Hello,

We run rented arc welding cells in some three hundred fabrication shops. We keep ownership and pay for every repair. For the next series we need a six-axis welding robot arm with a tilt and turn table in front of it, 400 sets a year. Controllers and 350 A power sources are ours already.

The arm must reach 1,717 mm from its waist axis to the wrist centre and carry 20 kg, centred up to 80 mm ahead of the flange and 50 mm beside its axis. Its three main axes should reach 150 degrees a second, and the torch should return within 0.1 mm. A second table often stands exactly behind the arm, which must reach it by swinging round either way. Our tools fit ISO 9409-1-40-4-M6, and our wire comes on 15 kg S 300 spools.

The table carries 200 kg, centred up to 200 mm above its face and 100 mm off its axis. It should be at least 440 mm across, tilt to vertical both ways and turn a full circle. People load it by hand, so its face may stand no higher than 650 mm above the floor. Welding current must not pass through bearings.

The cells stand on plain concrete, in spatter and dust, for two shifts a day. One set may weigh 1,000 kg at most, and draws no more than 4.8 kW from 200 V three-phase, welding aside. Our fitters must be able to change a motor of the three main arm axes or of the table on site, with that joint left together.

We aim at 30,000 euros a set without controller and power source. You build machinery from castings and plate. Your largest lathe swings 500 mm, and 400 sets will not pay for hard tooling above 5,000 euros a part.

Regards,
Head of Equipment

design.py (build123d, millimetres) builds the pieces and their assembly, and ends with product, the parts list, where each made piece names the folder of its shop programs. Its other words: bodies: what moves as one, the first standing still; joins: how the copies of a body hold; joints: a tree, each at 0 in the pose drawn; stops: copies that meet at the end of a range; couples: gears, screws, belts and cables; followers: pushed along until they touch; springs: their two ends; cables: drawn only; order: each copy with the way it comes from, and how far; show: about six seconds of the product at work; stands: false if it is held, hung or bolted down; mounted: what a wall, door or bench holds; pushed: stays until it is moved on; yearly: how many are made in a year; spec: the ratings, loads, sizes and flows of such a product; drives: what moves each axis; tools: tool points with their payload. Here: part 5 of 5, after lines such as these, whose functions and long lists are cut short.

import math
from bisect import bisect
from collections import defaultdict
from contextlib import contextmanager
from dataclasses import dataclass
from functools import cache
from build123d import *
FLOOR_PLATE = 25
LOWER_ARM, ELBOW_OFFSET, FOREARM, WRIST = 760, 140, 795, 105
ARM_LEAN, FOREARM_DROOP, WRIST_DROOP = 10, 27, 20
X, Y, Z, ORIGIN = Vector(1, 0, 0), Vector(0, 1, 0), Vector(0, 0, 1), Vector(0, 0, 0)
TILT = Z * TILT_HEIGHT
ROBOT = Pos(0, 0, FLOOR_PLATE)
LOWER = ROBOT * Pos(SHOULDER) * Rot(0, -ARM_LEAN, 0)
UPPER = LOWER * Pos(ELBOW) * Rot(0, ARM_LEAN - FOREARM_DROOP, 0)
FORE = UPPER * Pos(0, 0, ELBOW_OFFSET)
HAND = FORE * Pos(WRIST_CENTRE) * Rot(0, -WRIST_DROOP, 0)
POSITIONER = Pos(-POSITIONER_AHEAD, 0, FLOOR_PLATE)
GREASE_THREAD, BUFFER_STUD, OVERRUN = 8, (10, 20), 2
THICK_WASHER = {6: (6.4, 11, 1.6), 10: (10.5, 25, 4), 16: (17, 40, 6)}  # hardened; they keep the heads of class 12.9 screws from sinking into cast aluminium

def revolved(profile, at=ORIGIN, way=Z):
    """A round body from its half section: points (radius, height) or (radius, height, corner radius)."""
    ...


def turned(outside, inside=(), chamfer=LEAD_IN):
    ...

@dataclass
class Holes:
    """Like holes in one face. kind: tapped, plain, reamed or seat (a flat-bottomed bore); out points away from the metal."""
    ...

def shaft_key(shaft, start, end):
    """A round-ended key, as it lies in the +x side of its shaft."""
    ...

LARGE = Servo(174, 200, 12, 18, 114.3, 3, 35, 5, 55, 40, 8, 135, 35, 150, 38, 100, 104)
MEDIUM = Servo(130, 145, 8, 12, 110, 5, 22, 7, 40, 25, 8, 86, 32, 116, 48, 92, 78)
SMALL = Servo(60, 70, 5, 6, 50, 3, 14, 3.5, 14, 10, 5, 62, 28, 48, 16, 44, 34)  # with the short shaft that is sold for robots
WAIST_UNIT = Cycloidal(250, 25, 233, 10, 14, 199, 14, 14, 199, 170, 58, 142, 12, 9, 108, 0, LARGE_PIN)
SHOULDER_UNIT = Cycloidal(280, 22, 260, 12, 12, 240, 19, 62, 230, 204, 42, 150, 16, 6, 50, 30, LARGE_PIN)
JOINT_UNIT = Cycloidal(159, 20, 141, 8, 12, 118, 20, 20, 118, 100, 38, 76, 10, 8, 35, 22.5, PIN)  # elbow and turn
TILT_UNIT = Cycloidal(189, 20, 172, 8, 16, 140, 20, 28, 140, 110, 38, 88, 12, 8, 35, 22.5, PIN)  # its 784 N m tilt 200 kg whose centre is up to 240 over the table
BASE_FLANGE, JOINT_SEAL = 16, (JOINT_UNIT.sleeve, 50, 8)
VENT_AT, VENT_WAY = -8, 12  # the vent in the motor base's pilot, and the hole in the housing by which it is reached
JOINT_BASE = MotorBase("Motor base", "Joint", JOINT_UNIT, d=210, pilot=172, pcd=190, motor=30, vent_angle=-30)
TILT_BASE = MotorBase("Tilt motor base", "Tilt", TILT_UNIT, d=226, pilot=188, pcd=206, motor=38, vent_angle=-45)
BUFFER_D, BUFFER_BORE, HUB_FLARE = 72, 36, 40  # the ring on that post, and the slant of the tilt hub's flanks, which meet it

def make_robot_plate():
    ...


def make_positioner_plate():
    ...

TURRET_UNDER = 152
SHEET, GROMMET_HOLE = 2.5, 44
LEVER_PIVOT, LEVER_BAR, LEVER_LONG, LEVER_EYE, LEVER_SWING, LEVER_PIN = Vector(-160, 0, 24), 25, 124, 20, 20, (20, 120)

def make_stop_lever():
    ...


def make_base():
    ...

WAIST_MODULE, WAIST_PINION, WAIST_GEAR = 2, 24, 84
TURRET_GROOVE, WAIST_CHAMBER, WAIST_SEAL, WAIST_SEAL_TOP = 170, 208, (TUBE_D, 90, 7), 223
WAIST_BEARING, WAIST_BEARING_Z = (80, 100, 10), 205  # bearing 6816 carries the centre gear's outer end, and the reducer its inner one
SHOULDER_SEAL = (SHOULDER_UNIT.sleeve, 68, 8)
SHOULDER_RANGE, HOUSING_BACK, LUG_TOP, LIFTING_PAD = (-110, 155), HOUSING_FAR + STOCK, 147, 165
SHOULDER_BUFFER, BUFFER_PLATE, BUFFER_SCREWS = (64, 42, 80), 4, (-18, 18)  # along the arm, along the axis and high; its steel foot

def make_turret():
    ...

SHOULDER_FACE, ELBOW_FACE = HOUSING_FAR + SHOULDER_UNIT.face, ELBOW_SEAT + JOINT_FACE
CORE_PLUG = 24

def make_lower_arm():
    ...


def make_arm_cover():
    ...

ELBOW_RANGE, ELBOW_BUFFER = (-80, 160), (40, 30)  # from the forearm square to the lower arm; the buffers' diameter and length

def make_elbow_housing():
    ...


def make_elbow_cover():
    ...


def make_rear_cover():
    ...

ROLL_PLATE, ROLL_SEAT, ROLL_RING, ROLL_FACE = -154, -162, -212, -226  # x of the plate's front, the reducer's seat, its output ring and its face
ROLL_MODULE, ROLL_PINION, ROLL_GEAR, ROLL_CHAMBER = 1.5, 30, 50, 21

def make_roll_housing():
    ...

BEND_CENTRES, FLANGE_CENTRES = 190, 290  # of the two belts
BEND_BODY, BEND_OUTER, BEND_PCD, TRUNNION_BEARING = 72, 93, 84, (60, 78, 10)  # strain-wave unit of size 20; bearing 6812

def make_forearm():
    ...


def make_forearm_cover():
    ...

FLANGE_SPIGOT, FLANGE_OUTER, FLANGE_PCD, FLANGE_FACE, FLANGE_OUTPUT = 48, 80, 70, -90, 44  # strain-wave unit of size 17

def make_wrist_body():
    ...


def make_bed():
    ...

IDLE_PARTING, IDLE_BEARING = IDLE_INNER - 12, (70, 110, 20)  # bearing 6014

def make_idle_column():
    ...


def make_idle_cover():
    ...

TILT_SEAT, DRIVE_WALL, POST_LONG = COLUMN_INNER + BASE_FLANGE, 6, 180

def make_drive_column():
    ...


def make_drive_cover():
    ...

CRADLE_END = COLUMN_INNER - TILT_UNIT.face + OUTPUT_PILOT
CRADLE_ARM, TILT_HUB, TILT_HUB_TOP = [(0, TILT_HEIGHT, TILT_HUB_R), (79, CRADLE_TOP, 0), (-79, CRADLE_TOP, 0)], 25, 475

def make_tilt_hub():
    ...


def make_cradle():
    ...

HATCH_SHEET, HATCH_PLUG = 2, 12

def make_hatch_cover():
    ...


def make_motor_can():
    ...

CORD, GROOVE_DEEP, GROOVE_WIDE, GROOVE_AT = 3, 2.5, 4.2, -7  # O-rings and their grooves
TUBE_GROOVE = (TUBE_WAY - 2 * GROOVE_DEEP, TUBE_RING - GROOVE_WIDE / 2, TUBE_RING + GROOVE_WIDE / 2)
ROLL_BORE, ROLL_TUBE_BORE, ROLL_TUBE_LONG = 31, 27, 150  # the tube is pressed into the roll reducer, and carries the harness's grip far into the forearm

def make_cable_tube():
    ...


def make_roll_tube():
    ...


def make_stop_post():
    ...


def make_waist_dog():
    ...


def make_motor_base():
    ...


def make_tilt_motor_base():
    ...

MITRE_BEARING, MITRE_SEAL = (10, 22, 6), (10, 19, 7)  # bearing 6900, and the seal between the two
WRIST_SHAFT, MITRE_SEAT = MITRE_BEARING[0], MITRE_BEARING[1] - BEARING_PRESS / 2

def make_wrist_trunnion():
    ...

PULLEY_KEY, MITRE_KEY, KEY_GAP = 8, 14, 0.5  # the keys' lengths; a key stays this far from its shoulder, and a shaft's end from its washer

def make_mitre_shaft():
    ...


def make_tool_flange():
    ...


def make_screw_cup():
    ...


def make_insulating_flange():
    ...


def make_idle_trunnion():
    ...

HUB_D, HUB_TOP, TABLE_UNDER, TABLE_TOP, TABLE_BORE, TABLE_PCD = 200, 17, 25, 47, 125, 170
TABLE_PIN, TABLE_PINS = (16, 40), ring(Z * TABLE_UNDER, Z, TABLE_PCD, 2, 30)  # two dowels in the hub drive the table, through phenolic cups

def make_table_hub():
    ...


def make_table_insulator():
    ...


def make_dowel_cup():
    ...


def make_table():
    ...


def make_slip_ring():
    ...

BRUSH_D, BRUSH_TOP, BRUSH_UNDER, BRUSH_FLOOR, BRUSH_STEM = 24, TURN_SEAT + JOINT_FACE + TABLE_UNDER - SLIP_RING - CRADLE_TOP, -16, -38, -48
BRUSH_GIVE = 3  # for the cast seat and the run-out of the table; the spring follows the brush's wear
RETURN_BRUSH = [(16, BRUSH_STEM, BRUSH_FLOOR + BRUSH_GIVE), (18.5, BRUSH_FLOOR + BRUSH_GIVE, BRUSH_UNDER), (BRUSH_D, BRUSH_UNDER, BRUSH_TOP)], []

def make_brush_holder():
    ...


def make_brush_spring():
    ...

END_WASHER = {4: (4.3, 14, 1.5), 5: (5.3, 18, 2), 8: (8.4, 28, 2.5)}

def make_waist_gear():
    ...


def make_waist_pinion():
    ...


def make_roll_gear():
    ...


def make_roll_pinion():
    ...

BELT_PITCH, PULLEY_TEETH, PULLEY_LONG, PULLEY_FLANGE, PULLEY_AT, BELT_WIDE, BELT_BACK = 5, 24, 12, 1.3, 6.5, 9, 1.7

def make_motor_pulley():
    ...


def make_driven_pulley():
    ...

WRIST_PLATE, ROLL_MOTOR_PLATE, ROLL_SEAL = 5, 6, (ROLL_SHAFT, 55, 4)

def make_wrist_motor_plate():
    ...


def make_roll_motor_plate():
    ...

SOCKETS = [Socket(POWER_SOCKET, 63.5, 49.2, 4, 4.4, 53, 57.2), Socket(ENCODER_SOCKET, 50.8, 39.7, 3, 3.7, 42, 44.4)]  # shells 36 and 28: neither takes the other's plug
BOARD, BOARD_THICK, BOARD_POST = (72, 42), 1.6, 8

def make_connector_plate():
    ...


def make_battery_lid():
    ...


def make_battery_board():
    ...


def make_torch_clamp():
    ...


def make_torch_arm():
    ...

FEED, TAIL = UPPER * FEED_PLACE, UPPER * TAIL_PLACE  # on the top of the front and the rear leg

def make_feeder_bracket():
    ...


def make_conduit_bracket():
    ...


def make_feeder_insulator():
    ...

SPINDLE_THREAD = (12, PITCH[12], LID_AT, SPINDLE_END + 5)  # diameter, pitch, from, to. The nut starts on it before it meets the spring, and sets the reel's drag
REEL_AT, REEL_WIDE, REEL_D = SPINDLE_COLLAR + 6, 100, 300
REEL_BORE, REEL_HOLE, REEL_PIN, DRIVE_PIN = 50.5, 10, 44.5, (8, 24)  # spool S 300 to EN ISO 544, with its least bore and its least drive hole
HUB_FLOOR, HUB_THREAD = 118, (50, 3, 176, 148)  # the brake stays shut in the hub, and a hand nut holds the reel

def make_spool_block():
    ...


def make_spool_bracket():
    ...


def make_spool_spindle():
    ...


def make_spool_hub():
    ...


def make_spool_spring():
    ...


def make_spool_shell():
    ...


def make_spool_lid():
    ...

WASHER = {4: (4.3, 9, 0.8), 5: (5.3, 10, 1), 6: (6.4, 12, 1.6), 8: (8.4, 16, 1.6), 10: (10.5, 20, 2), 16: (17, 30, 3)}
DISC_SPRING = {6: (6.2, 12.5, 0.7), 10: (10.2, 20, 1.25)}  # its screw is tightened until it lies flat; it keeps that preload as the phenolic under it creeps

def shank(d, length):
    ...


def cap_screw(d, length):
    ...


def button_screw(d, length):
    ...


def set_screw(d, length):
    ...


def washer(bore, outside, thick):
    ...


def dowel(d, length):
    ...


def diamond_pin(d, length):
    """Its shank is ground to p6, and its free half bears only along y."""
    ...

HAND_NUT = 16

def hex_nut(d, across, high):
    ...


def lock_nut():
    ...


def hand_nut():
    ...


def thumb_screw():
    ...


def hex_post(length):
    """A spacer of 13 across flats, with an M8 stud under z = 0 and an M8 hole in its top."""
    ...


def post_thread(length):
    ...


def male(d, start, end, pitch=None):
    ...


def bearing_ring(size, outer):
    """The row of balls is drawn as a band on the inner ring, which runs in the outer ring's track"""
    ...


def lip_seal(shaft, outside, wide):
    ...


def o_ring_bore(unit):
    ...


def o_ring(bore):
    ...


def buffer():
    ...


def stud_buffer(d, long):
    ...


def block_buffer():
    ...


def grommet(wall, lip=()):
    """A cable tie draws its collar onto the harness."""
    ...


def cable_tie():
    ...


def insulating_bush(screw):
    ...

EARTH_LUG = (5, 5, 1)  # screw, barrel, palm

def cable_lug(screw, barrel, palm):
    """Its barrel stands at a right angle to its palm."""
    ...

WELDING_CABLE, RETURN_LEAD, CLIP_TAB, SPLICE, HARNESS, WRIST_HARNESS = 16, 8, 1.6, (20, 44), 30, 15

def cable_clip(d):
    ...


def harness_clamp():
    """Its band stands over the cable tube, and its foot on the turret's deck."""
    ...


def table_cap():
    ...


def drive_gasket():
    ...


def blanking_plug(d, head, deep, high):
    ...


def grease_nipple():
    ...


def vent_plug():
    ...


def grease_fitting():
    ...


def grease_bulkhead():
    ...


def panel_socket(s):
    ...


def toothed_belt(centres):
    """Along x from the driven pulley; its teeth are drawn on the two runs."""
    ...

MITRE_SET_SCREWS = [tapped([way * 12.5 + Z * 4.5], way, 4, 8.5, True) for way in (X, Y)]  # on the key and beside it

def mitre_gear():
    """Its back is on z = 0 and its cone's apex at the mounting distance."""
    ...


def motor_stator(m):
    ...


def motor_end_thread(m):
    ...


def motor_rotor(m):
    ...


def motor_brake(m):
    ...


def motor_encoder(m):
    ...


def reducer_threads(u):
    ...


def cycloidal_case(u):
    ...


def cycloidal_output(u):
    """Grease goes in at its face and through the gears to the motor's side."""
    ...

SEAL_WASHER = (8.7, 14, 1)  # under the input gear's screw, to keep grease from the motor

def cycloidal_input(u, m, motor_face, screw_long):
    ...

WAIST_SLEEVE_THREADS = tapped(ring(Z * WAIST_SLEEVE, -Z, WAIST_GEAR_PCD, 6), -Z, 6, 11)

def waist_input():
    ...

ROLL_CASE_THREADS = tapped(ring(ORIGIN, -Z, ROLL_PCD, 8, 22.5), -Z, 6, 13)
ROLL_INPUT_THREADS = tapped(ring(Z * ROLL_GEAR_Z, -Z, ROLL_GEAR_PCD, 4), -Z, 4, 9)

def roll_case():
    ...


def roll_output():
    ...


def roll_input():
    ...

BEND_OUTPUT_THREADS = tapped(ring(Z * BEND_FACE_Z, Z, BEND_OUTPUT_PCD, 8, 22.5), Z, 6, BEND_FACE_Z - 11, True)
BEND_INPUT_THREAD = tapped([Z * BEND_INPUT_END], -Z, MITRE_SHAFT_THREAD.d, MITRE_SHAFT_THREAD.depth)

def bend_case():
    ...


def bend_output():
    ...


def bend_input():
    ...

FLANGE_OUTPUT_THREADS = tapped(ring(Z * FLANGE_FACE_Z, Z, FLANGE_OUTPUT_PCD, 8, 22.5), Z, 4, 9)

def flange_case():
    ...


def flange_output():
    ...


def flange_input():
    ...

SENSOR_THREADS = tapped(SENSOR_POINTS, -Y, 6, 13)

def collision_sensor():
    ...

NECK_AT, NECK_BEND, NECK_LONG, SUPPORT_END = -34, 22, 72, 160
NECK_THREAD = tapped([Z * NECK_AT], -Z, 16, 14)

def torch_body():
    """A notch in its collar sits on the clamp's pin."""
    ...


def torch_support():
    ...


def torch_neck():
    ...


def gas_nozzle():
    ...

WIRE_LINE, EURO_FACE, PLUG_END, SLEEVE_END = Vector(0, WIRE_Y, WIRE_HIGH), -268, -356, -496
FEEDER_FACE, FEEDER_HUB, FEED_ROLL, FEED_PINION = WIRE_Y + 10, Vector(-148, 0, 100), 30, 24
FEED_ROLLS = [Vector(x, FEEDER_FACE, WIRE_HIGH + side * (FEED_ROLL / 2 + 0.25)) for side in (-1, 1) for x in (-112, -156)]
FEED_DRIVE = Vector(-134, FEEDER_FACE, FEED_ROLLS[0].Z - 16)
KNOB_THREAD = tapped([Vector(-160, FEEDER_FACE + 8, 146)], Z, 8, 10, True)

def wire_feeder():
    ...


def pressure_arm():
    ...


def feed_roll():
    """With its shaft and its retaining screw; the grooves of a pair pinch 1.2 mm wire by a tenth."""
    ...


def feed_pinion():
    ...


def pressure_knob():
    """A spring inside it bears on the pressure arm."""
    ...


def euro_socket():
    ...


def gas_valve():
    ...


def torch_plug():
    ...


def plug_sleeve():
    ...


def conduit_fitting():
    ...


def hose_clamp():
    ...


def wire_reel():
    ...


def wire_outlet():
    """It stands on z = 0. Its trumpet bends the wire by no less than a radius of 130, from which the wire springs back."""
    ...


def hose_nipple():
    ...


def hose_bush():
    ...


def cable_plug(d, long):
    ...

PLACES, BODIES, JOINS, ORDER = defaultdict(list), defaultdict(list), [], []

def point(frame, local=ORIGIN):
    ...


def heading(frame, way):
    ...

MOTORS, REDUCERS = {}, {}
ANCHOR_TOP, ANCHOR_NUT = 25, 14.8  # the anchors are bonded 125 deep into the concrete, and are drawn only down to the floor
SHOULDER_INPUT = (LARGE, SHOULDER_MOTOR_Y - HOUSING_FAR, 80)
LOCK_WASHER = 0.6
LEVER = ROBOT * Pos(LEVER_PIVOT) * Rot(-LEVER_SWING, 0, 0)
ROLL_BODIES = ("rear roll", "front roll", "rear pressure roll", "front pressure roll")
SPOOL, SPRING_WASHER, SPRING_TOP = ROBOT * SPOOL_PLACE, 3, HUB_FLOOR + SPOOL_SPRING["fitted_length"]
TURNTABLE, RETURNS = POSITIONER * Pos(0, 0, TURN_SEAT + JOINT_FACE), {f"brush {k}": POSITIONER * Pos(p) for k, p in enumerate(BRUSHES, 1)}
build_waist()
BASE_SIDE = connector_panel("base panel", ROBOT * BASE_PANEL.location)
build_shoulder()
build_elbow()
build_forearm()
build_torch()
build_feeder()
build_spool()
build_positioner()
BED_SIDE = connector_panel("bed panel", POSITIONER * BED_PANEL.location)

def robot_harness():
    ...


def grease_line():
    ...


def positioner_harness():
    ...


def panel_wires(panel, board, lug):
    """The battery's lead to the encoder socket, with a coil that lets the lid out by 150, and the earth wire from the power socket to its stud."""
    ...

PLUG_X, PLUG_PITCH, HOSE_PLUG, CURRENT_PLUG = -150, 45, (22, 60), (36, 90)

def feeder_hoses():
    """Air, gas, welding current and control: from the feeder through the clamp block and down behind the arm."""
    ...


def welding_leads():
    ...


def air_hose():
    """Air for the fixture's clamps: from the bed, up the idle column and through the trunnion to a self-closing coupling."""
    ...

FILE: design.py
CABLES = [*robot_harness(), *positioner_harness(), *panel_wires(*BASE_SIDE), *panel_wires(*BED_SIDE), *feeder_hoses(), *welding_leads(), air_hose(), grease_line()]

# ================================================================ pieces
IRON, CAST_ALUMINIUM, ALUMINIUM, STEEL, GEAR_STEEL = "cast iron", "aluminium A356", "aluminium 6061-T6", "mild steel S235", "case-hardening steel 16MnCr5"
WHITE, GREY, BLACK = "#e4e4de paint", "#8b8f90 paint", "#1b1b1c paint"
MADE = {
    "Robot plate": (STEEL, GREY), "Positioner plate": (STEEL, GREY), "Base": (IRON, GREY), "Turret": (IRON, WHITE), "Cable tube": (STEEL, "blackened steel"),
    "Stop lever": ("structural steel S355", "blackened steel"), "Waist dog": ("steel C45", "blackened steel"),
    "Stop post": ("steel C45", "blackened steel"), "Waist gear": (GEAR_STEEL, "steel"), "Waist pinion": (GEAR_STEEL, "steel"), "Connector plate": (STEEL, GREY), "Battery board": ("FR4", "green plastic"),
    "Lower arm": (CAST_ALUMINIUM, WHITE), "Arm cover": (STEEL, WHITE), "Elbow housing": (CAST_ALUMINIUM, WHITE), "Rear cover": (STEEL, WHITE), "Elbow cover": (STEEL, WHITE),
    "Battery lid": (STEEL, GREY), "Roll tube": (ALUMINIUM, "aluminium"),
    "Motor base": (ALUMINIUM, "aluminium"), "Roll housing": (CAST_ALUMINIUM, WHITE), "Roll gear": (GEAR_STEEL, "steel"), "Roll pinion": (GEAR_STEEL, "steel"),
    "Roll motor plate": (STEEL, "blackened steel"), "Forearm": (CAST_ALUMINIUM, WHITE), "Forearm cover": (CAST_ALUMINIUM, WHITE), "Wrist body": (CAST_ALUMINIUM, WHITE),
    "Wrist trunnion": ("steel C45", "blackened steel"), "Mitre shaft": ("alloy steel 42CrMo4", "steel"), "Wrist motor plate": (STEEL, "zinc steel"),
    "Motor pulley": (ALUMINIUM, "aluminium"), "Driven pulley": (ALUMINIUM, "aluminium"), "Tool flange": ("steel C45", "blackened steel"),
    "Insulating flange": ("phenolic laminate", "#c8b27c plastic"), "Screw cup": ("phenolic laminate", "#c8b27c plastic"),
    "Torch clamp": (ALUMINIUM, "aluminium"), "Torch arm": (ALUMINIUM, "aluminium"), "Feeder bracket": (STEEL, WHITE), "Conduit bracket": (STEEL, WHITE),
    "Feeder insulator": ("phenolic laminate", "#5a3520 plastic"), "Spool block": ("phenolic laminate", "#5a3520 plastic"), "Spool bracket": (STEEL, BLACK),
    "Spool spindle": (STEEL, "zinc steel"), "Spool hub": ("acetal (POM)", "black plastic"), "Spool spring": ("spring steel", "steel"),
    "Spool shell": ("ABS", "black plastic"), "Spool lid": ("ABS", "black plastic"),
    "Bed": (IRON, GREY), "Idle column": (IRON, WHITE), "Idle cover": (STEEL, WHITE), "Drive column": (IRON, WHITE), "Drive cover": (CAST_ALUMINIUM, WHITE),
    "Tilt motor base": (ALUMINIUM, WHITE),
    "Cradle": (IRON, WHITE), "Tilt hub": (STEEL, WHITE), "Hatch cover": (STEEL, WHITE), "Motor can": ("aluminium 1050-H14", WHITE), "Idle trunnion": ("steel C45", "blackened steel"),
    "Table hub": (STEEL, "blackened steel"), "Table insulator": ("phenolic laminate", "#5a3520 plastic"), "Table": (STEEL, "brass"),
    "Dowel cup": ("phenolic laminate", "#5a3520 plastic"), "Brush holder": ("phenolic laminate", "#5a3520 plastic"), "Slip ring": ("copper", "copper"), "Brush spring": ("spring steel", "steel")}
PIECES = {name: {"folder": name.lower().replace(" ", "_"), "material": material, "finish": finish} for name, (material, finish) in MADE.items()}


def buy(name, text, grams=0, finish="steel", material="steel", threads=(), **more):
    listed = [thread for item in threads for thread in (item.threads() if isinstance(item, Holes) else [item])]
    PIECES[name] = {"bought": text, **({"grams": grams, "finish": finish, "material": material} if grams else {}), **({"threads": listed} if listed else {}), **more}


for name in PLACES:
    for kind, standard in (("Screw ", "ISO4762"), ("Button screw ", "ISO7380"), ("Set screw ", "ISO4026"), ("Washer ", "ISO7089"), ("Nut ", "ISO4032"), ("Thin nut ", "ISO4035"),
                           ("Lock nut ", "ISO7040"), ("Dowel ", "ISO2338")):
        if name.startswith(kind) and name not in MADE:
            buy(name, f"{standard} {name.removeprefix(kind).split(',')[0]}")
PIECES["Button screw M4x10, white"]["finish"] = WHITE
for name, text in (("Anchor", f"ROD M16x{FLOOR_PLATE + ANCHOR_TOP}"), ("Standoff", "STANDOFF M3x8"), ("Earth stud", "STUD M5x12"), ("Tube O-ring", f"ORING {TUBE_GROOVE[0]:g}x{CORD}")):
    buy(name, text)
for name, unit in (("Waist", WAIST_UNIT), ("Shoulder", SHOULDER_UNIT), ("Joint", JOINT_UNIT), ("Tilt", TILT_UNIT)):
    buy(f"{name} O-ring", f"ORING {o_ring_bore(unit):g}x{CORD}")
for name, size, grams in (("Waist seal", WAIST_SEAL, 45), ("Shoulder seal", SHOULDER_SEAL, 25), ("Joint seal", JOINT_SEAL, 14), ("Roll seal", ROLL_SEAL, 6), ("Mitre seal", MITRE_SEAL, 2)):
    buy(name, "radial lip seal {} x {} x {}, NBR".format(*size), grams, "black rubber", "rubber NBR")
for name, text, grams in (("Wrist bearing", "ball bearing 6812-2RS, 60 x 78 x 10", (35, 70)), ("Trunnion bearing", "ball bearing 6014-2RS, 70 x 110 x 20", (200, 400)),
                          ("Mitre bearing", "ball bearing 6900-2RS, 10 x 22 x 6", (3, 6)), ("Waist bearing", "ball bearing 6816, 80 x 100 x 10", (50, 100))):
    for part, mass in zip(("inner", "outer"), grams):
        buy(f"{name} {part} ring", text, mass)
for name, size, text, grams in (("Large", LARGE, "3 kW, 18.6 N m, peak 45 N m, 4000 rpm, 24 A, with 43 N m brake 24 V", (9500, 4500, 2600, 400)),
                                ("Medium", MEDIUM, "1.3 kW, 8.3 N m, peak 23 N m, 4000 rpm, 11 A, with 19 N m brake 24 V", (3700, 1700, 1300, 300)),
                                ("Small", SMALL, "400 W, 1.27 N m, peak 4.5 N m, 6000 rpm, 2.8 A, with 1.3 N m brake 24 V", (750, 300, 300, 50))):
    shaft_seal = "" if size is LARGE else "oil seal on the shaft, "  # at waist and roll the motor closes a grease chamber; its flange is bedded in liquid gasket
    for part, mass in zip(("stator", "rotor", "brake", "encoder"), grams):
        buy(f"{name} motor {part}", f"AC servo motor 200 V {text}, {shaft_seal}thermal protector and 17-bit absolute encoder", mass, "steel" if part == "rotor" else BLACK,
            threads=[motor_end_thread(size)] if part == "rotor" else [])
for name, text, grams, threads in (
        ("Waist", "hollow cycloidal reducer RV-100C, 36.75:1, with main bearing", (7200, 6000, 1400), ([], [reducer_threads(WAIST_UNIT)], [WAIST_SLEEVE_THREADS])),
        ("Shoulder", "cycloidal reducer RV-160E, 129:1, with main bearing", (12500, 12800, 1100), ([], [reducer_threads(SHOULDER_UNIT)], [])),
        ("Joint", "cycloidal reducer RV-42N, 126:1, with main bearing", (3000, 3000, 300), ([], [reducer_threads(JOINT_UNIT)], [])),
        ("Tilt", "cycloidal reducer RV-80N, 129:1, with main bearing", (4400, 4600, 300), ([], [reducer_threads(TILT_UNIT)], [])),
        ("Roll", "hollow strain wave reducer size 32, 50:1, with crossed roller bearing, sealed and greased for life", (1200, 1400, 500), ([ROLL_CASE_THREADS], [], [ROLL_INPUT_THREADS])),
        ("Bend", "strain wave reducer size 20, 80:1, with crossed roller bearing, sealed and greased for life", (450, 380, 150), ([], [BEND_OUTPUT_THREADS], [BEND_INPUT_THREAD])),
        ("Flange", "strain wave reducer size 17, 50:1, with crossed roller bearing, sealed and greased for life", (380, 220, 100), ([], [FLANGE_OUTPUT_THREADS], []))):
    for part, mass, holes in zip(("case", "output", "input"), grams, threads):
        buy(f"{name} reducer {part}", text, mass, WHITE if part == "case" else "steel", threads=holes)
for name, centres in (("Bend belt", BEND_CENTRES), ("Flange belt", FLANGE_CENTRES)):
    buy(name, f"toothed belt HTD {2 * centres + PULLEY_TEETH * BELT_PITCH}-5M-{BELT_WIDE}", centres // 10, "black rubber", "rubber CR")
buy("Mitre gear", "hardened mitre gear, module 1.5, 20 teeth, bore 10 with keyway 3", 50, threads=MITRE_SET_SCREWS)
for long, grams in ((PULLEY_KEY, 0.5), (MITRE_KEY, 1)):
    buy(f"Key 3x3x{long}", f"parallel key DIN 6885 A 3 x 3 x {long}", grams)
buy("Shim", "shim ring DIN 988 10 x 13 x 1", 0.4)
for screw, grams in ((4, 1.6), (5, 3.6), (8, 11)):
    buy(f"End washer M{screw}", "hardened shaft end washer {} x {} x {}".format(*END_WASHER[screw]), grams)
buy("Spring washer", "large washer ISO 7093 M12, 37 x 13 x 3", 22)
buy("Seal washer", "bonded sealing washer {} x {} x {}".format(*SEAL_WASHER), 0.6)
for screw, standard, grams in ((6, "ISO 7092", 0.8), (10, "DIN 7349", 13), (16, "DIN 7349", 48)):
    buy(f"Hardened washer M{screw}", "hardened washer {}, {} x {} x {}".format(standard, *THICK_WASHER[screw]), grams)
buy("Lock washer", "serrated lock washer DIN 6798 A M5", 0.3)
buy("Earth lug", "ring terminal 4-5, angled, for the earth wire", 1.5, "steel", "copper")
buy("Return brush", "copper-graphite brush 24 for 100 A, with its 16 mm2 lead in a silicone sleeve", 105, "copper", "copper graphite")
buy("Return splice", "insulated crimp splice 70 mm2", 45, "black rubber", "copper")
buy("Cable clip", f"lined cable clip DIN 3016, {SPLICE[0]} x 15", 14)
buy("Harness clip", f"lined cable clip DIN 3016, {HARNESS} x 15", 24)
buy("Harness clamp", f"lined cable clamp {HARNESS} with a cranked foot", 28)
buy("Cable tie", "cable tie 200 x 4.8", 1.3, "black plastic", "PA6")
for screw, grams in ((6, 0.7), (10, 1.6)):
    buy(f"Insulating bush M{screw}", f"insulating shoulder bush for M{screw}", grams, "#5a3520 plastic", "phenolic laminate")
for screw, high, force, grams in ((6, 1, 0.85, 0.5), (10, 1.75, 3.2, 2.3)):
    buy(f"Disc spring M{screw}", "disc spring DIN 2093, {1} x {0} x {2}, {3} high, {4} kN when flat".format(*DISC_SPRING[screw], high, force), grams)
for size, grams in (("4x10", 1), ("6x16", 3), ("10x24", 13)):
    buy(f"Diamond pin {size}", f"hardened diamond locating pin {size}", grams)
buy("Buffer", f"polyurethane buffer ring {BUFFER_D} x {BUFFER_BORE} x {TILT_HUB}, 95 Shore A", 92, "#c9bfa0 rubber", "TPU")
buy("Shoulder buffer", "polyurethane block buffer {} x {} x {} on a steel foot, 1200 J".format(*SHOULDER_BUFFER), 310, "#c9bfa0 rubber", "TPU")
buy("Elbow buffer", "polyurethane stop buffer {} x {}, 270 J, with an M10 stud".format(*ELBOW_BUFFER), 65, "black rubber", "TPU", [male(BUFFER_STUD[0], ORIGIN, -Z * BUFFER_STUD[1])])
buy("Roll bush", f"slit cable bush {ROLL_TUBE_BORE} x {WRIST_HARNESS}", 10, "black rubber", "rubber EPDM")
buy("Table cap", "push-in cover cap 24, heat-proof", 3, "#5a3520 rubber", "silicone")
buy("Drive gasket", "self-adhesive EPDM foam strip 6 x 6", 7, "black rubber", "foam")
buy("Arm grommet", "cable grommet 44 for 2.5 sheet, with tie collar", 9, "black rubber", "rubber EPDM")
buy("Cable bush", "push-in cable grommet 44 x 9, with tie collar", 10, "black rubber", "rubber EPDM")
buy("Hose bush", "push-in grommet 14 for 8 mm hose", 2, "black rubber", "rubber EPDM")
buy("Core plug", "blanking plug 24", 3, "#c4c5c0 rubber", "rubber EPDM")
buy("User socket", "push-in cap 24 for the user socket", 14, "black rubber", "rubber EPDM")
buy("Hatch plug", "blanking plug 12", 1, "black rubber", "rubber EPDM")
buy("Access plug", PIECES["Hatch plug"]["bought"], 1, WHITE, "rubber EPDM")
buy("Grease nipple", "grease nipple DIN 71412 A M8", 6, threads=[male(8, ORIGIN, -Z * 6)])
buy("Vent plug", "headless screw plug M8 x 8 with thread sealant", 2, threads=[male(8, ORIGIN, -Z * 8)])
buy("Grease fitting", "straight fitting M8 for a 6 mm grease line", 12, threads=[male(8, ORIGIN, -Z * 6)])
buy("Grease bulkhead", "bulkhead grease nipple M10 with a tail for a 6 mm line", 16, threads=[male(10, ORIGIN, -Z * 12)])
buy("Power socket", "keyed round panel socket, shell 36, insert 36-9, 500 V: 3 pins of 73 A or more, 14 of 41 A and 14 of 22 A", 260, "#4a4f45 paint", "aluminium")
buy("Panel socket", "keyed round panel socket for the encoders, shell 28, 37 pins, 250 V 13 A", 130, "#4a4f45 paint", "aluminium")
buy("Cover post", f"hexagon spacer M8 x {POST_LONG}, male and female", 210, threads=[male(8, ORIGIN, -Z * 12), post_thread(POST_LONG)])
buy("Hand nut", "hand nut M50 x 3 for wire spools", 45, "black plastic", "PA6", [{**male(HUB_THREAD[0], ORIGIN, Z * HAND_NUT, HUB_THREAD[1]), "male": False}])
buy("Thumb screw", "knurled thumb screw DIN 653 M6 x 12", 20, "blackened steel", threads=[male(6, ORIGIN, -Z * 12)])
for name, (d, pitch, start, end) in (("Spool hub", HUB_THREAD), ("Spool spindle", SPINDLE_THREAD)):
    PIECES[name]["threads"] = [male(d, Z * start, Z * end, pitch)]
buy("Collision sensor", "torch collision sensor 24 V, for ISO 9409-1-40-4-M6", 550, "#d8d2b8 paint", "aluminium", [SENSOR_THREADS])
buy("Torch body", "robot MIG torch body 350 A with cable support", 420, "#3a3a3c plastic", "brass", [NECK_THREAD])
buy("Torch support", PIECES["Torch body"]["bought"], 150, "black plastic", "PA6")
buy("Torch neck", "22 degree swan neck 350 A with gas nozzle and contact tip", 220, "#77706a paint", "brass", [male(16, Z * NECK_AT, Z * (NECK_AT + 12))])
buy("Gas nozzle", PIECES["Torch neck"]["bought"], 80, "copper", "copper")
EURO_THREAD = male(33, WIRE_LINE + X * EURO_FACE, WIRE_LINE + X * (EURO_FACE + 11), 2)
buy("Wire feeder", "four-roll wire feeder with motor 42 V 80 W, encoder, gearbox, gas valve and Euro socket", 3300, "#3d4046 paint", "aluminium", [KNOB_THREAD])
buy("Euro socket", PIECES["Wire feeder"]["bought"], 350, "brass", "brass", [EURO_THREAD])
buy("Gas valve", PIECES["Wire feeder"]["bought"], 200, BLACK)
buy("Pressure knob", "sprung pressure knob M8 of the wire feeder, 50 to 300 N", 70, "black plastic", "PA6", [male(8, ORIGIN, -Z * 10)])
buy("Pressure arm", PIECES["Wire feeder"]["bought"], 160, "#3d4046 paint", "aluminium")
buy("Feed pinion", PIECES["Wire feeder"]["bought"], 40)
buy("Feed roll", PIECES["Wire feeder"]["bought"], 75)
buy("Torch plug", "Euro plug of the torch lead, with its sleeve", 260, "black plastic", "PA6", [{**EURO_THREAD, "male": False}])
buy("Plug sleeve", PIECES["Torch plug"]["bought"], 140, "#35507c plastic", "PA6")
buy("Conduit fitting", "insulated quick coupling M12 for the wire conduit", 170, threads=[male(12, ORIGIN, -Z * 13)])
buy("Hose clamp", "clamp block for four hoses", 55, "black plastic", "PP")
buy("Wire reel", "spool S 300 (EN ISO 544) of 1.2 mm welding wire, 15 kg", 15700, "copper")
buy("Wire outlet", "bulkhead coupling M16 for the wire conduit, with a hard trumpet guide", 70, "black plastic", "PA6-GF30", [male(16, ORIGIN, -Z * 28)])
buy("Hose plug", "quick coupling for a 9 mm hose", 60, "brass", "brass")
buy("Control plug", "keyed round plug of the feeder cable, 50 V 7 A", 60, "#4a4f45 paint", "aluminium")
buy("Current plug", "welding cable plug 35-70, 400 A", 160, "black rubber", "brass")
buy("Hose coupling", "self-closing quick coupling for 8 mm air hose", 45)
buy("Hose nipple", "bulkhead fitting M10 for 8 mm hose, push-in and tail", 22, threads=[male(10, ORIGIN, -Z * 10)])


def copies(name, piece):
    return [place * piece for place in PLACES[name]]


# ================================================================ joints and drives
def hinge(name, on, moves, frame, origin, way, span=None, pose=0, **more):
    return {"name": name, "type": "hinge", "on": on, "moves": moves, "at": point(frame, origin), "axis": heading(frame, way),
            **({"range": [end - pose for end in span]} if span else {}), **more}


def follower(body, on, place):
    return hinge(body, on, body, place, ORIGIN, Z)


def reduction(follows, axis, ratio):
    case, output, drive = REDUCERS[axis]
    return {"follows": follows, "drive": axis, "ratio": ratio, "between": [drive, output], "unit": True}


JOINTS = [
    hinge("waist", "floor", "turret", ROBOT, Z * TURRET_UNDER, Z, (-180, 180)),
    hinge("stop lever", "floor", "stop lever", LEVER, ORIGIN, X, (0, 2 * LEVER_SWING), holds_by="load"),
    # The shoulder goes past about 115 degrees only on a plinth, which is left out
    hinge("shoulder", "turret", "lower arm", LOWER, Y * SHOULDER_FACE, -Y, SHOULDER_RANGE, ARM_LEAN),
    hinge("elbow", "lower arm", "elbow housing", UPPER, Y * ELBOW_FACE, Y, ELBOW_RANGE, ARM_LEAN - FOREARM_DROOP),
    hinge("roll", "elbow housing", "forearm", FORE, X * ROLL_RING, -X, (-200, 200)),
    hinge("bend", "forearm", "wrist", HAND, ORIGIN, Y, (-140, 140), -WRIST_DROOP),
    hinge("flange", "wrist", "flange", HAND, X * FLANGE_FACE, -X, (-360, 360)),
    hinge("tilt", "floor", "cradle", POSITIONER, TILT + Y * CRADLE_END, Y, (-90, 90)),
    hinge("turn", "cradle", "table", TURNTABLE, ORIGIN, Z, (-360, 360)),
    hinge("spool", "turret", "spool", SPOOL, Z * REEL_AT, Z, holds_by=["Spool hub-1", "Spool spindle-1"]),
    # A brush rises past 0 as it wears
    *[{"name": brush, "type": "slide", "on": "cradle", "moves": brush, "at": point(place), "axis": Z, "range": [-BRUSH_GIVE, 0]} for brush, place in RETURNS.items()],
    hinge("feed", "elbow housing", "feed pinion", FEED, FEED_DRIVE, Y),
    *[hinge(roll, "elbow housing", roll, FEED, p, Y) for roll, p in zip(ROLL_BODIES, FEED_ROLLS)],
    follower("waist gear", "turret", PLACES["Waist gear"][0]), follower("roll gear", "elbow housing", PLACES["Roll gear"][0]),
    follower("bend input", "forearm", PLACES["Bend reducer input"][0]), follower("flange input", "wrist", PLACES["Flange reducer input"][0]),
    follower("mitre shaft", "wrist", PLACES["Mitre shaft"][0]),
    *[follower(rotor, body, place) for rotor, (_, body, place, _) in MOTORS.items()]]
COUPLES = [
    reduction("waist gear", "waist", 36.75), reduction("shoulder rotor", "shoulder", -129), reduction("elbow rotor", "elbow", -126),
    reduction("roll gear", "roll", 50), reduction("bend input", "bend", 80), reduction("flange input", "flange", -50),
    reduction("tilt rotor", "tilt", -129), reduction("turn rotor", "turn", 126),
    {"follows": "waist rotor", "drive": "waist gear", "ratio": WAIST_GEAR / WAIST_PINION, "between": ["Waist pinion-1", "Waist gear-1"]},
    {"follows": "roll rotor", "drive": "roll gear", "ratio": ROLL_GEAR / ROLL_PINION, "between": ["Roll pinion-1", "Roll gear-1"]},
    {"follows": "mitre shaft", "drive": "flange input", "ratio": -1, "between": ["Mitre gear-1", "Mitre gear-2"]},
    {"follows": "bend rotor", "drive": "bend input", "between": ["Motor pulley-1", "Driven pulley-1"], "belt": "Bend belt-1"},
    {"follows": "flange rotor", "drive": "mitre shaft", "between": ["Motor pulley-2", "Driven pulley-2"], "belt": "Flange belt-1"},
    *[{"follows": roll, "drive": "feed", "ratio": -FEED_PINION / FEED_ROLL, "between": [f"Feed roll-{k}", "Feed pinion-1"], "unit": True} for k, roll in enumerate(ROLL_BODIES[:2], 1)],
    *[{"follows": upper, "drive": lower, "ratio": -1, "between": [f"Feed roll-{k + 2}", f"Feed roll-{k}"], "unit": True} for k, (lower, upper) in enumerate(zip(ROLL_BODIES, ROLL_BODIES[2:]), 1)]]
RATINGS = {"waist": (850, 2400, 170), "shoulder": (1450, 3900, 170), "elbow": (412, 1029, 175), "roll": (75, 220, 355),
           "bend": (44, 96, 345), "flange": (21, 44, 525), "tilt": (784, 1960, 70), "turn": (412, 1029, 70)}  # N m rated and peak, degrees a second

DRIVES = [{"joint": axis, "by": MOTORS[f"{axis} rotor"][0], "rated": rated, "peak": peak, "speed": speed, "brake": True, **({"with": "bend"} if axis == "flange" else {})}
          for axis, (rated, peak, speed) in RATINGS.items()]
DRIVES.append({"joint": "feed", "by": ["Wire feeder-1", "Feed pinion-1"], "rated": 2.5, "peak": 5, "speed": 1430})  # 200 N on the wire, to 18 m a minute
ARM_AXES = ("waist", "shoulder", "elbow", "roll", "bend", "flange")
pose = lambda *angles: dict(zip(ARM_AXES, angles))
feeding = lambda spool: {"spool": -spool, "feed": spool * (REEL_D - 24) / FEED_PINION}  # the rolls draw what the reel pays out
SHOW = [{"move": {**pose(35, -28, -8, 40, 30, -70), "tilt": 25}, "seconds": 1.2},
        {"move": pose(11, -20, -31, 11, 33, -26), "seconds": 0.9},
        {"move": pose(11, -13, -31, 9, 41, -24), "seconds": 0.5},
        {"move": {"turn": 360, **feeding(60)}, "seconds": 2, "steady": True},
        {"move": {**pose(-11, -13, -31, -9, 41, 24), **feeding(90)}, "seconds": 1, "steady": True},
        {"move": {**pose(0, 0, 0, 0, 0, 0), "tilt": 0}, "seconds": 1.2}]


def plain(item):
    """Vectors as lists of numbers."""
    if isinstance(item, dict):
        return {key: plain(value) for key, value in item.items()}
    if isinstance(item, Vector):
        return [round(value, 5) for value in item]
    return [plain(value) for value in item] if isinstance(item, (list, tuple)) else item


if __name__ == "__main__":
    assembly = Compound(children=[
        *copies("Robot plate", make_robot_plate()),  # Robot plate
        *copies("Waist gear", make_waist_gear()),  # Waist gear
        *copies("Base", make_base()),  # Base
        *copies("Cable tube", make_cable_tube()),  # Cable tube
        *copies("Stop lever", make_stop_lever()),  # Stop lever
        *copies("Waist dog", make_waist_dog()),  # Waist dog
        *copies("Turret", make_turret()),  # Turret
        *copies("Waist pinion", make_waist_pinion()),  # Waist pinion
        *copies("Connector plate", make_connector_plate()),  # Connector plate
        *copies("Battery lid", make_battery_lid()),  # Battery lid
        *copies("Battery board", make_battery_board()),  # Battery board
        *copies("Stop post", make_stop_post()),  # Stop post
        *copies("Lower arm", make_lower_arm()),  # Lower arm
        *copies("Elbow housing", make_elbow_housing()),  # Elbow housing
        *copies("Motor base", make_motor_base()),  # Motor base
        *copies("Arm cover", make_arm_cover()),  # Arm cover
        *copies("Forearm", make_forearm()),  # Forearm
        *copies("Wrist body", make_wrist_body()),  # Wrist body
        *copies("Driven pulley", make_driven_pulley()),  # Driven pulley
        *copies("Wrist trunnion", make_wrist_trunnion()),  # Wrist trunnion
        *copies("Mitre shaft", make_mitre_shaft()),  # Mitre shaft
        *copies("Tool flange", make_tool_flange()),  # Tool flange
        *copies("Insulating flange", make_insulating_flange()),  # Insulating flange
        *copies("Screw cup", make_screw_cup()),  # Screw cup
        *copies("Wrist motor plate", make_wrist_motor_plate()),  # Wrist motor plate
        *copies("Motor pulley", make_motor_pulley()),  # Motor pulley
        *copies("Roll housing", make_roll_housing()),  # Roll housing
        *copies("Roll gear", make_roll_gear()),  # Roll gear
        *copies("Roll tube", make_roll_tube()),  # Roll tube
        *copies("Roll motor plate", make_roll_motor_plate()),  # Roll motor plate
        *copies("Roll pinion", make_roll_pinion()),  # Roll pinion
        *copies("Rear cover", make_rear_cover()),  # Rear cover
        *copies("Elbow cover", make_elbow_cover()),  # Elbow cover
        *copies("Forearm cover", make_forearm_cover()),  # Forearm cover
        *copies("Torch clamp", make_torch_clamp()),  # Torch clamp
        *copies("Torch arm", make_torch_arm()),  # Torch arm
        *copies("Feeder bracket", make_feeder_bracket()),  # Feeder bracket
        *copies("Conduit bracket", make_conduit_bracket()),  # Conduit bracket
        *copies("Feeder insulator", make_feeder_insulator()),  # Feeder insulator
        *copies("Spool block", make_spool_block()),  # Spool block
        *copies("Spool bracket", make_spool_bracket()),  # Spool bracket
        *copies("Spool spindle", make_spool_spindle()),  # Spool spindle
        *copies("Spool shell", make_spool_shell()),  # Spool shell
        *copies("Spool hub", make_spool_hub()),  # Spool hub
        *copies("Spool spring", make_spool_spring()),  # Spool spring
        *copies("Spool lid", make_spool_lid()),  # Spool lid
        *copies("Positioner plate", make_positioner_plate()),  # Positioner plate
        *copies("Cradle", make_cradle()),  # Cradle
        *copies("Motor can", make_motor_can()),  # Motor can
        *copies("Idle trunnion", make_idle_trunnion()),  # Idle trunnion
        *copies("Hatch cover", make_hatch_cover()),  # Hatch cover
        *copies("Brush holder", make_brush_holder()),  # Brush holder
        *copies("Idle column", make_idle_column()),  # Idle column
        *copies("Bed", make_bed()),  # Bed
        *copies("Drive column", make_drive_column()),  # Drive column
        *copies("Tilt motor base", make_tilt_motor_base()),  # Tilt motor base
        *copies("Tilt hub", make_tilt_hub()),  # Tilt hub
        *copies("Drive cover", make_drive_cover()),  # Drive cover
        *copies("Idle cover", make_idle_cover()),  # Idle cover
        *copies("Brush spring", make_brush_spring()),  # Brush spring
        *copies("Table hub", make_table_hub()),  # Table hub
        *copies("Table insulator", make_table_insulator()),  # Table insulator
        *copies("Dowel cup", make_dowel_cup()),  # Dowel cup
        *copies("Table", make_table()),  # Table
        *copies("Slip ring", make_slip_ring()),  # Slip ring
        *copies("Anchor", revolved([(0, 0), *shank(16, FLOOR_PLATE + ANCHOR_TOP)])),  # Anchor
        *copies("Nut M16", hex_nut(16, 24, ANCHOR_NUT)),  # Nut M16
        *copies("Waist reducer case", cycloidal_case(WAIST_UNIT)),  # Waist reducer case
        *copies("Waist reducer output", cycloidal_output(WAIST_UNIT)),  # Waist reducer output
        *copies("Waist reducer input", waist_input()),  # Waist reducer input
        *copies("Waist O-ring", o_ring(o_ring_bore(WAIST_UNIT))),  # Waist O-ring
        *copies("Tube O-ring", o_ring(TUBE_GROOVE[0])),  # Tube O-ring
        *copies("Waist seal", lip_seal(*WAIST_SEAL)),  # Waist seal
        *copies("Waist bearing inner ring", bearing_ring(WAIST_BEARING, outer=False)),  # Waist bearing inner ring
        *copies("Waist bearing outer ring", bearing_ring(WAIST_BEARING, outer=True)),  # Waist bearing outer ring
        *copies("Grease nipple", grease_nipple()),  # Grease nipple
        *copies("Vent plug", vent_plug()),  # Vent plug
        *copies("Grease fitting", grease_fitting()),  # Grease fitting
        *copies("Grease bulkhead", grease_bulkhead()),  # Grease bulkhead
        *copies("Harness clip", cable_clip(HARNESS)),  # Harness clip
        *copies("Harness clamp", harness_clamp()),  # Harness clamp
        *copies("Cable bush", grommet(9)),  # Cable bush
        *copies("Cable tie", cable_tie()),  # Cable tie
        *copies("Medium motor stator", motor_stator(MEDIUM)),  # Medium motor stator
        *copies("Medium motor rotor", motor_rotor(MEDIUM)),  # Medium motor rotor
        *copies("Medium motor brake", motor_brake(MEDIUM)),  # Medium motor brake
        *copies("Medium motor encoder", motor_encoder(MEDIUM)),  # Medium motor encoder
        *copies("End washer M4", washer(*END_WASHER[4])),  # End washer M4
        *copies("End washer M5", washer(*END_WASHER[5])),  # End washer M5
        *copies("End washer M8", washer(*END_WASHER[8])),  # End washer M8
        *copies("Standoff", washer(3, 4.2, BOARD_POST)),  # Standoff
        *copies("Earth stud", turned([(5, 0, 12)], chamfer=0)),  # Earth stud
        *copies("Earth lug", cable_lug(*EARTH_LUG)),  # Earth lug
        *copies("Lock washer", washer(5.3, 10, LOCK_WASHER)),  # Lock washer
        *copies("Nut M5", hex_nut(5, 8, 4.7)),  # Nut M5
        *copies("Power socket", panel_socket(SOCKETS[0])),  # Power socket
        *copies("Panel socket", panel_socket(SOCKETS[1])),  # Panel socket
        *copies("Shoulder seal", lip_seal(*SHOULDER_SEAL)),  # Shoulder seal
        *copies("Shoulder reducer case", cycloidal_case(SHOULDER_UNIT)),  # Shoulder reducer case
        *copies("Shoulder reducer output", cycloidal_output(SHOULDER_UNIT)),  # Shoulder reducer output
        *copies("Shoulder reducer input", cycloidal_input(SHOULDER_UNIT, *SHOULDER_INPUT)),  # Shoulder reducer input
        *copies("Shoulder O-ring", o_ring(o_ring_bore(SHOULDER_UNIT))),  # Shoulder O-ring
        *copies("Large motor stator", motor_stator(LARGE)),  # Large motor stator
        *copies("Large motor rotor", motor_rotor(LARGE)),  # Large motor rotor
        *copies("Large motor brake", motor_brake(LARGE)),  # Large motor brake
        *copies("Large motor encoder", motor_encoder(LARGE)),  # Large motor encoder
        *copies("Buffer", buffer()),  # Buffer
        *copies("Shoulder buffer", block_buffer()),  # Shoulder buffer
        *copies("Elbow buffer", stud_buffer(*ELBOW_BUFFER)),  # Elbow buffer
        *copies("Seal washer", washer(*SEAL_WASHER)),  # Seal washer
        *copies("Core plug", blanking_plug(CORE_PLUG, 28, 8, 2)),  # Core plug
        *copies("Joint reducer case", cycloidal_case(JOINT_UNIT)),  # Joint reducer case
        *copies("Joint reducer output", cycloidal_output(JOINT_UNIT)),  # Joint reducer output
        *copies("Joint reducer input", cycloidal_input(JOINT_UNIT, *JOINT_BASE.input)),  # Joint reducer input
        *copies("Joint O-ring", o_ring(o_ring_bore(JOINT_UNIT))),  # Joint O-ring
        *copies("Joint seal", lip_seal(*JOINT_SEAL)),  # Joint seal
        *copies("Tilt reducer case", cycloidal_case(TILT_UNIT)),  # Tilt reducer case
        *copies("Tilt reducer output", cycloidal_output(TILT_UNIT)),  # Tilt reducer output
        *copies("Tilt reducer input", cycloidal_input(TILT_UNIT, *TILT_BASE.input)),  # Tilt reducer input
        *copies("Tilt O-ring", o_ring(o_ring_bore(TILT_UNIT))),  # Tilt O-ring
        *copies("User socket", blanking_plug(24, 40, 10, 12)),  # User socket
        *copies("Arm grommet", grommet(SHEET, [(GROMMET_HOLE + 2, -SHEET - 2, -SHEET)])),  # Arm grommet
        *copies("Bend reducer case", bend_case()),  # Bend reducer case
        *copies("Bend reducer output", bend_output()),  # Bend reducer output
        *copies("Bend reducer input", bend_input()),  # Bend reducer input
        *copies("Wrist bearing inner ring", bearing_ring(TRUNNION_BEARING, outer=False)),  # Wrist bearing inner ring
        *copies("Wrist bearing outer ring", bearing_ring(TRUNNION_BEARING, outer=True)),  # Wrist bearing outer ring
        *copies("Mitre bearing inner ring", bearing_ring(MITRE_BEARING, outer=False)),  # Mitre bearing inner ring
        *copies("Mitre bearing outer ring", bearing_ring(MITRE_BEARING, outer=True)),  # Mitre bearing outer ring
        *copies("Shim", washer(10, 13, 1)),  # Shim
        *copies("Key 3x3x8", shaft_key(WRIST_SHAFT, 0, PULLEY_KEY)),  # Key 3x3x8
        *copies("Key 3x3x14", shaft_key(WRIST_SHAFT, 0, MITRE_KEY)),  # Key 3x3x14
        *copies("Mitre seal", lip_seal(*MITRE_SEAL)),  # Mitre seal
        *copies("Mitre gear", mitre_gear()),  # Mitre gear
        *copies("Flange reducer case", flange_case()),  # Flange reducer case
        *copies("Flange reducer output", flange_output()),  # Flange reducer output
        *copies("Flange reducer input", flange_input()),  # Flange reducer input
        *copies("Small motor stator", motor_stator(SMALL)),  # Small motor stator
        *copies("Small motor rotor", motor_rotor(SMALL)),  # Small motor rotor
        *copies("Small motor brake", motor_brake(SMALL)),  # Small motor brake
        *copies("Small motor encoder", motor_encoder(SMALL)),  # Small motor encoder
        *copies("Bend belt", toothed_belt(BEND_CENTRES)),  # Bend belt
        *copies("Flange belt", toothed_belt(FLANGE_CENTRES)),  # Flange belt
        *copies("Roll reducer case", roll_case()),  # Roll reducer case
        *copies("Roll reducer output", roll_output()),  # Roll reducer output
        *copies("Roll reducer input", roll_input()),  # Roll reducer input
        *copies("Roll seal", lip_seal(*ROLL_SEAL)),  # Roll seal
        *copies("Roll bush", turned([(ROLL_TUBE_BORE + 0.6, -18, 0), (ROLL_TUBE_BORE + 7, 0, 3)], [(WRIST_HARNESS, -18, 3)], 0.5)),  # Roll bush
        *copies("Collision sensor", collision_sensor()),  # Collision sensor
        *copies("Torch body", torch_body()),  # Torch body
        *copies("Torch support", torch_support()),  # Torch support
        *copies("Torch neck", torch_neck()),  # Torch neck
        *copies("Gas nozzle", gas_nozzle()),  # Gas nozzle
        *copies("Conduit fitting", conduit_fitting()),  # Conduit fitting
        *copies("Thin nut M12", hex_nut(12, 18, 6)),  # Thin nut M12
        *copies("Wire feeder", wire_feeder()),  # Wire feeder
        *copies("Euro socket", euro_socket()),  # Euro socket
        *copies("Gas valve", gas_valve()),  # Gas valve
        *copies("Insulating bush M6", insulating_bush(6)),  # Insulating bush M6
        *copies("Feed roll", feed_roll()),  # Feed roll
        *copies("Feed pinion", feed_pinion()),  # Feed pinion
        *copies("Pressure arm", pressure_arm()),  # Pressure arm
        *copies("Pressure knob", pressure_knob()),  # Pressure knob
        *copies("Torch plug", torch_plug()),  # Torch plug
        *copies("Plug sleeve", plug_sleeve()),  # Plug sleeve
        *copies("Hose clamp", hose_clamp()),  # Hose clamp
        *copies("Insulating bush M10", insulating_bush(10)),  # Insulating bush M10
        *copies("Wire outlet", wire_outlet()),  # Wire outlet
        *copies("Wire reel", wire_reel()),  # Wire reel
        *copies("Spring washer", washer(13, 37, SPRING_WASHER)),  # Spring washer
        *copies("Lock nut M12", lock_nut()),  # Lock nut M12
        *copies("Thin nut M16", hex_nut(16, 24, 8)),  # Thin nut M16
        *copies("Hand nut", hand_nut()),  # Hand nut
        *copies("Thumb screw", thumb_screw()),  # Thumb screw
        *copies("Hatch plug", blanking_plug(HATCH_PLUG, 20, 4, 3)),  # Hatch plug
        *copies("Access plug", blanking_plug(VENT_WAY, 20, 4, 3)),  # Access plug
        *copies("Hose bush", hose_bush()),  # Hose bush
        *copies("Cable clip", cable_clip(SPLICE[0])),  # Cable clip
        *copies("Trunnion bearing inner ring", bearing_ring(IDLE_BEARING, outer=False)),  # Trunnion bearing inner ring
        *copies("Trunnion bearing outer ring", bearing_ring(IDLE_BEARING, outer=True)),  # Trunnion bearing outer ring
        *copies("Hose nipple", hose_nipple()),  # Hose nipple
        *copies("Cover post", hex_post(POST_LONG)),  # Cover post
        *copies("Drive gasket", drive_gasket()),  # Drive gasket
        *copies("Return brush", turned(*RETURN_BRUSH)),  # Return brush
        *copies("Return splice", turned([(SPLICE[0], 0, SPLICE[1])], chamfer=1)),  # Return splice
        *copies("Table cap", table_cap()),  # Table cap
        *copies("Hose plug", cable_plug(*HOSE_PLUG)),  # Hose plug
        *copies("Current plug", cable_plug(*CURRENT_PLUG)),  # Current plug
        *copies("Control plug", cable_plug(*HOSE_PLUG)),  # Control plug
        *copies("Hose coupling", cable_plug(18, 46)),  # Hose coupling
        *copies("Button screw M3x6", button_screw(3, 6)),  # Button screw M3x6
        *copies("Button screw M4x10, thread lock", button_screw(4, 10)),  # Button screw M4x10, thread lock
        *copies("Button screw M4x10, white", button_screw(4, 10)),  # Button screw M4x10, white
        *copies("Button screw M5x10", button_screw(5, 10)),  # Button screw M5x10
        *copies("Button screw M5x12, thread lock", button_screw(5, 12)),  # Button screw M5x12, thread lock
        *copies("Button screw M5x16", button_screw(5, 16)),  # Button screw M5x16
        *copies("Button screw M8x16", button_screw(8, 16)),  # Button screw M8x16
        *copies("Button screw M10x40, thread lock", button_screw(10, 40)),  # Button screw M10x40, thread lock
        *copies("Diamond pin 4x10", diamond_pin(4, 10)),  # Diamond pin 4x10
        *copies("Diamond pin 6x16", diamond_pin(6, 16)),  # Diamond pin 6x16
        *copies("Diamond pin 10x24", diamond_pin(10, 24)),  # Diamond pin 10x24
        *copies("Dowel 4x10", dowel(4, 10)),  # Dowel 4x10
        *copies("Dowel 6x12", dowel(6, 12)),  # Dowel 6x12
        *copies("Dowel 6x16", dowel(6, 16)),  # Dowel 6x16
        *copies("Dowel 8x24", dowel(*DRIVE_PIN)),  # Dowel 8x24
        *copies("Dowel 10x24", dowel(10, 24)),  # Dowel 10x24
        *copies("Dowel 16x40", dowel(*TABLE_PIN)),  # Dowel 16x40
        *copies("Dowel 20x120", dowel(*LEVER_PIN)),  # Dowel 20x120
        *copies("Screw M3x8, thread lock", cap_screw(3, 8)),  # Screw M3x8, thread lock
        *copies("Screw M4x8, thread lock", cap_screw(4, 8)),  # Screw M4x8, thread lock
        *copies("Screw M4x12, thread lock", cap_screw(4, 12)),  # Screw M4x12, thread lock
        *copies("Screw M4x16, thread lock", cap_screw(4, 16)),  # Screw M4x16, thread lock
        *copies("Screw M5x12, thread lock", cap_screw(5, 12)),  # Screw M5x12, thread lock
        *copies("Screw M5x16", cap_screw(5, 16)),  # Screw M5x16
        *copies("Screw M5x25", cap_screw(5, 25)),  # Screw M5x25
        *copies("Screw M6x12, thread lock", cap_screw(6, 12)),  # Screw M6x12, thread lock
        *copies("Screw M6x16", cap_screw(6, 16)),  # Screw M6x16
        *copies("Screw M6x18, thread lock", cap_screw(6, 18)),  # Screw M6x18, thread lock
        *copies("Screw M6x20, thread lock", cap_screw(6, 20)),  # Screw M6x20, thread lock
        *copies("Screw M6x25", cap_screw(6, 25)),  # Screw M6x25
        *copies("Screw M6x30, thread lock", cap_screw(6, 30)),  # Screw M6x30, thread lock
        *copies("Screw M6x35", cap_screw(6, 35)),  # Screw M6x35
        *copies("Screw M6x40", cap_screw(6, 40)),  # Screw M6x40
        *copies("Screw M8x20, thread lock", cap_screw(8, 20)),  # Screw M8x20, thread lock
        *copies("Screw M8x22, thread lock", cap_screw(8, 22)),  # Screw M8x22, thread lock
        *copies("Screw M8x25", cap_screw(8, 25)),  # Screw M8x25
        *copies("Screw M8x30", cap_screw(8, 30)),  # Screw M8x30
        *copies("Screw M8x35, thread lock", cap_screw(8, 35)),  # Screw M8x35, thread lock
        *copies("Screw M8x80, thread lock", cap_screw(8, 80)),  # Screw M8x80, thread lock
        *copies("Screw M10x25, thread lock", cap_screw(10, 25)),  # Screw M10x25, thread lock
        *copies("Screw M10x35", cap_screw(10, 35)),  # Screw M10x35
        *copies("Screw M10x40", cap_screw(10, 40)),  # Screw M10x40
        *copies("Screw M10x90", cap_screw(10, 90)),  # Screw M10x90
        *copies("Screw M12x40, thread lock", cap_screw(12, 40)),  # Screw M12x40, thread lock
        *copies("Screw M12x45", cap_screw(12, 45)),  # Screw M12x45
        *copies("Screw M16x45", cap_screw(16, 45)),  # Screw M16x45
        *copies("Screw M16x50", cap_screw(16, 50)),  # Screw M16x50
        *copies("Screw M16x55", cap_screw(16, 55)),  # Screw M16x55
        *copies("Set screw M4x6, thread lock", set_screw(4, 6)),  # Set screw M4x6, thread lock
        *copies("Washer M4", washer(*WASHER[4])),  # Washer M4
        *copies("Washer M5", washer(*WASHER[5])),  # Washer M5
        *copies("Washer M6", washer(*WASHER[6])),  # Washer M6
        *copies("Washer M10", washer(*WASHER[10])),  # Washer M10
        *copies("Washer M16", washer(*WASHER[16])),  # Washer M16
        *copies("Hardened washer M6", washer(*THICK_WASHER[6])),  # Hardened washer M6
        *copies("Hardened washer M10", washer(*THICK_WASHER[10])),  # Hardened washer M10
        *copies("Hardened washer M16", washer(*THICK_WASHER[16])),  # Hardened washer M16
        *copies("Disc spring M6", washer(*DISC_SPRING[6])),  # Disc spring M6
        *copies("Disc spring M10", washer(*DISC_SPRING[10])),  # Disc spring M10
    ])

product = plain({
    "name": "Six-axis arc welding robot arm with two-axis positioner",
    "yearly": 400,
    "pieces": PIECES,
    "bodies": BODIES,
    "joins": JOINS,
    "joints": JOINTS,
    "couples": COUPLES,
    "drives": DRIVES,
    "tools": [{"on": "Tool flange-1", "at": point(HAND, -X * WRIST), "payload_kg": 20}, {"on": "Table-1", "at": point(TURNTABLE, Z * TABLE_TOP), "payload_kg": 200}],
    "springs": [{"copy": "Spool spring-1", "from": ["spool", point(SPOOL, Z * HUB_FLOOR)], "to": ["turret", point(SPOOL, Z * SPRING_TOP)]},
                *[{"copy": f"Brush spring-{k}", "from": ["cradle", point(place, Z * BRUSH_FLOOR)], "to": [brush, point(place, Z * BRUSH_UNDER)]} for k, (brush, place) in enumerate(RETURNS.items(), 1)]],
    "stops": [*[{"joint": brush, "at": end, "between": [f"Return brush-{k}", other]} for k, brush in enumerate(RETURNS, 1) for end, other in ((-BRUSH_GIVE, f"Brush holder-{k}"), (0, "Slip ring-1"))],
              *[{"joint": "stop lever", "at": end, "between": ["Stop lever-1", "Base-1"]} for end in (0, 2 * LEVER_SWING)]],
    "followers": [{"joint": "stop lever", "between": ["Stop lever-1", "Waist dog-1"], "pushed": True}],
    # Supply, from the controller's cabinet through the two sockets of each connector plate:
    #   200 V three-phase, 14 A (2.8 kVA arm, 2 kVA positioner), through two contactors that the stop buttons drop, to eight servo amplifiers
    #   24 V 6 A for the brakes, through the same stop circuit; 5 V 2 A for the encoders; 3.6 V 0.5 mA from the battery boards while the power is off
    #   350 A 31 V from the welding source to the feeder's Euro socket, and back from the four brushes under the table; 42 V 4 A and 24 V 1 A to the feeder
    # Each motor has a power cable (three phases, earth, brake pair) from its amplifier and brake output, and an encoder cable to its serial input:
    #   shoulder 24 A, 56 A peak: 6 mm2 in a cable of 14, on the power socket's 73 A pins; waist, elbow, tilt and turn 11 A, 28 A peak: 2.5 mm2 in cables of 11, on 41 A pins;
    #   roll, bend and flange 2.8 A, 9 A peak: 0.75 mm2 in cables of 7, on 22 A pins; encoders: cables of 5. The arm's 18 phases, 6 brakes, their return and 3 earths take 28 of 31 pins.
    #   Each amplifier and the 24 V rail have their fuse in the cabinet; the earth has a stud on each connector plate.
    #   The positioner's plugs are keyed in another position than the arm's. The feeder's motor and encoder hang on its control cable.
    # The collision sensor is a normally closed input of the stop circuit; it runs in the torch lead and the feeder's control cable.
    "cables": CABLES,
    "order": ORDER,
    "show": SHOW,
    "stands": False,
    "mounted": ["Robot plate-1", "Positioner plate-1", *[name for name in BODIES["floor"] if name.startswith("Anchor")]],
    "spec": {"grams": 870000, "volts": 200, "watts": 4800}})
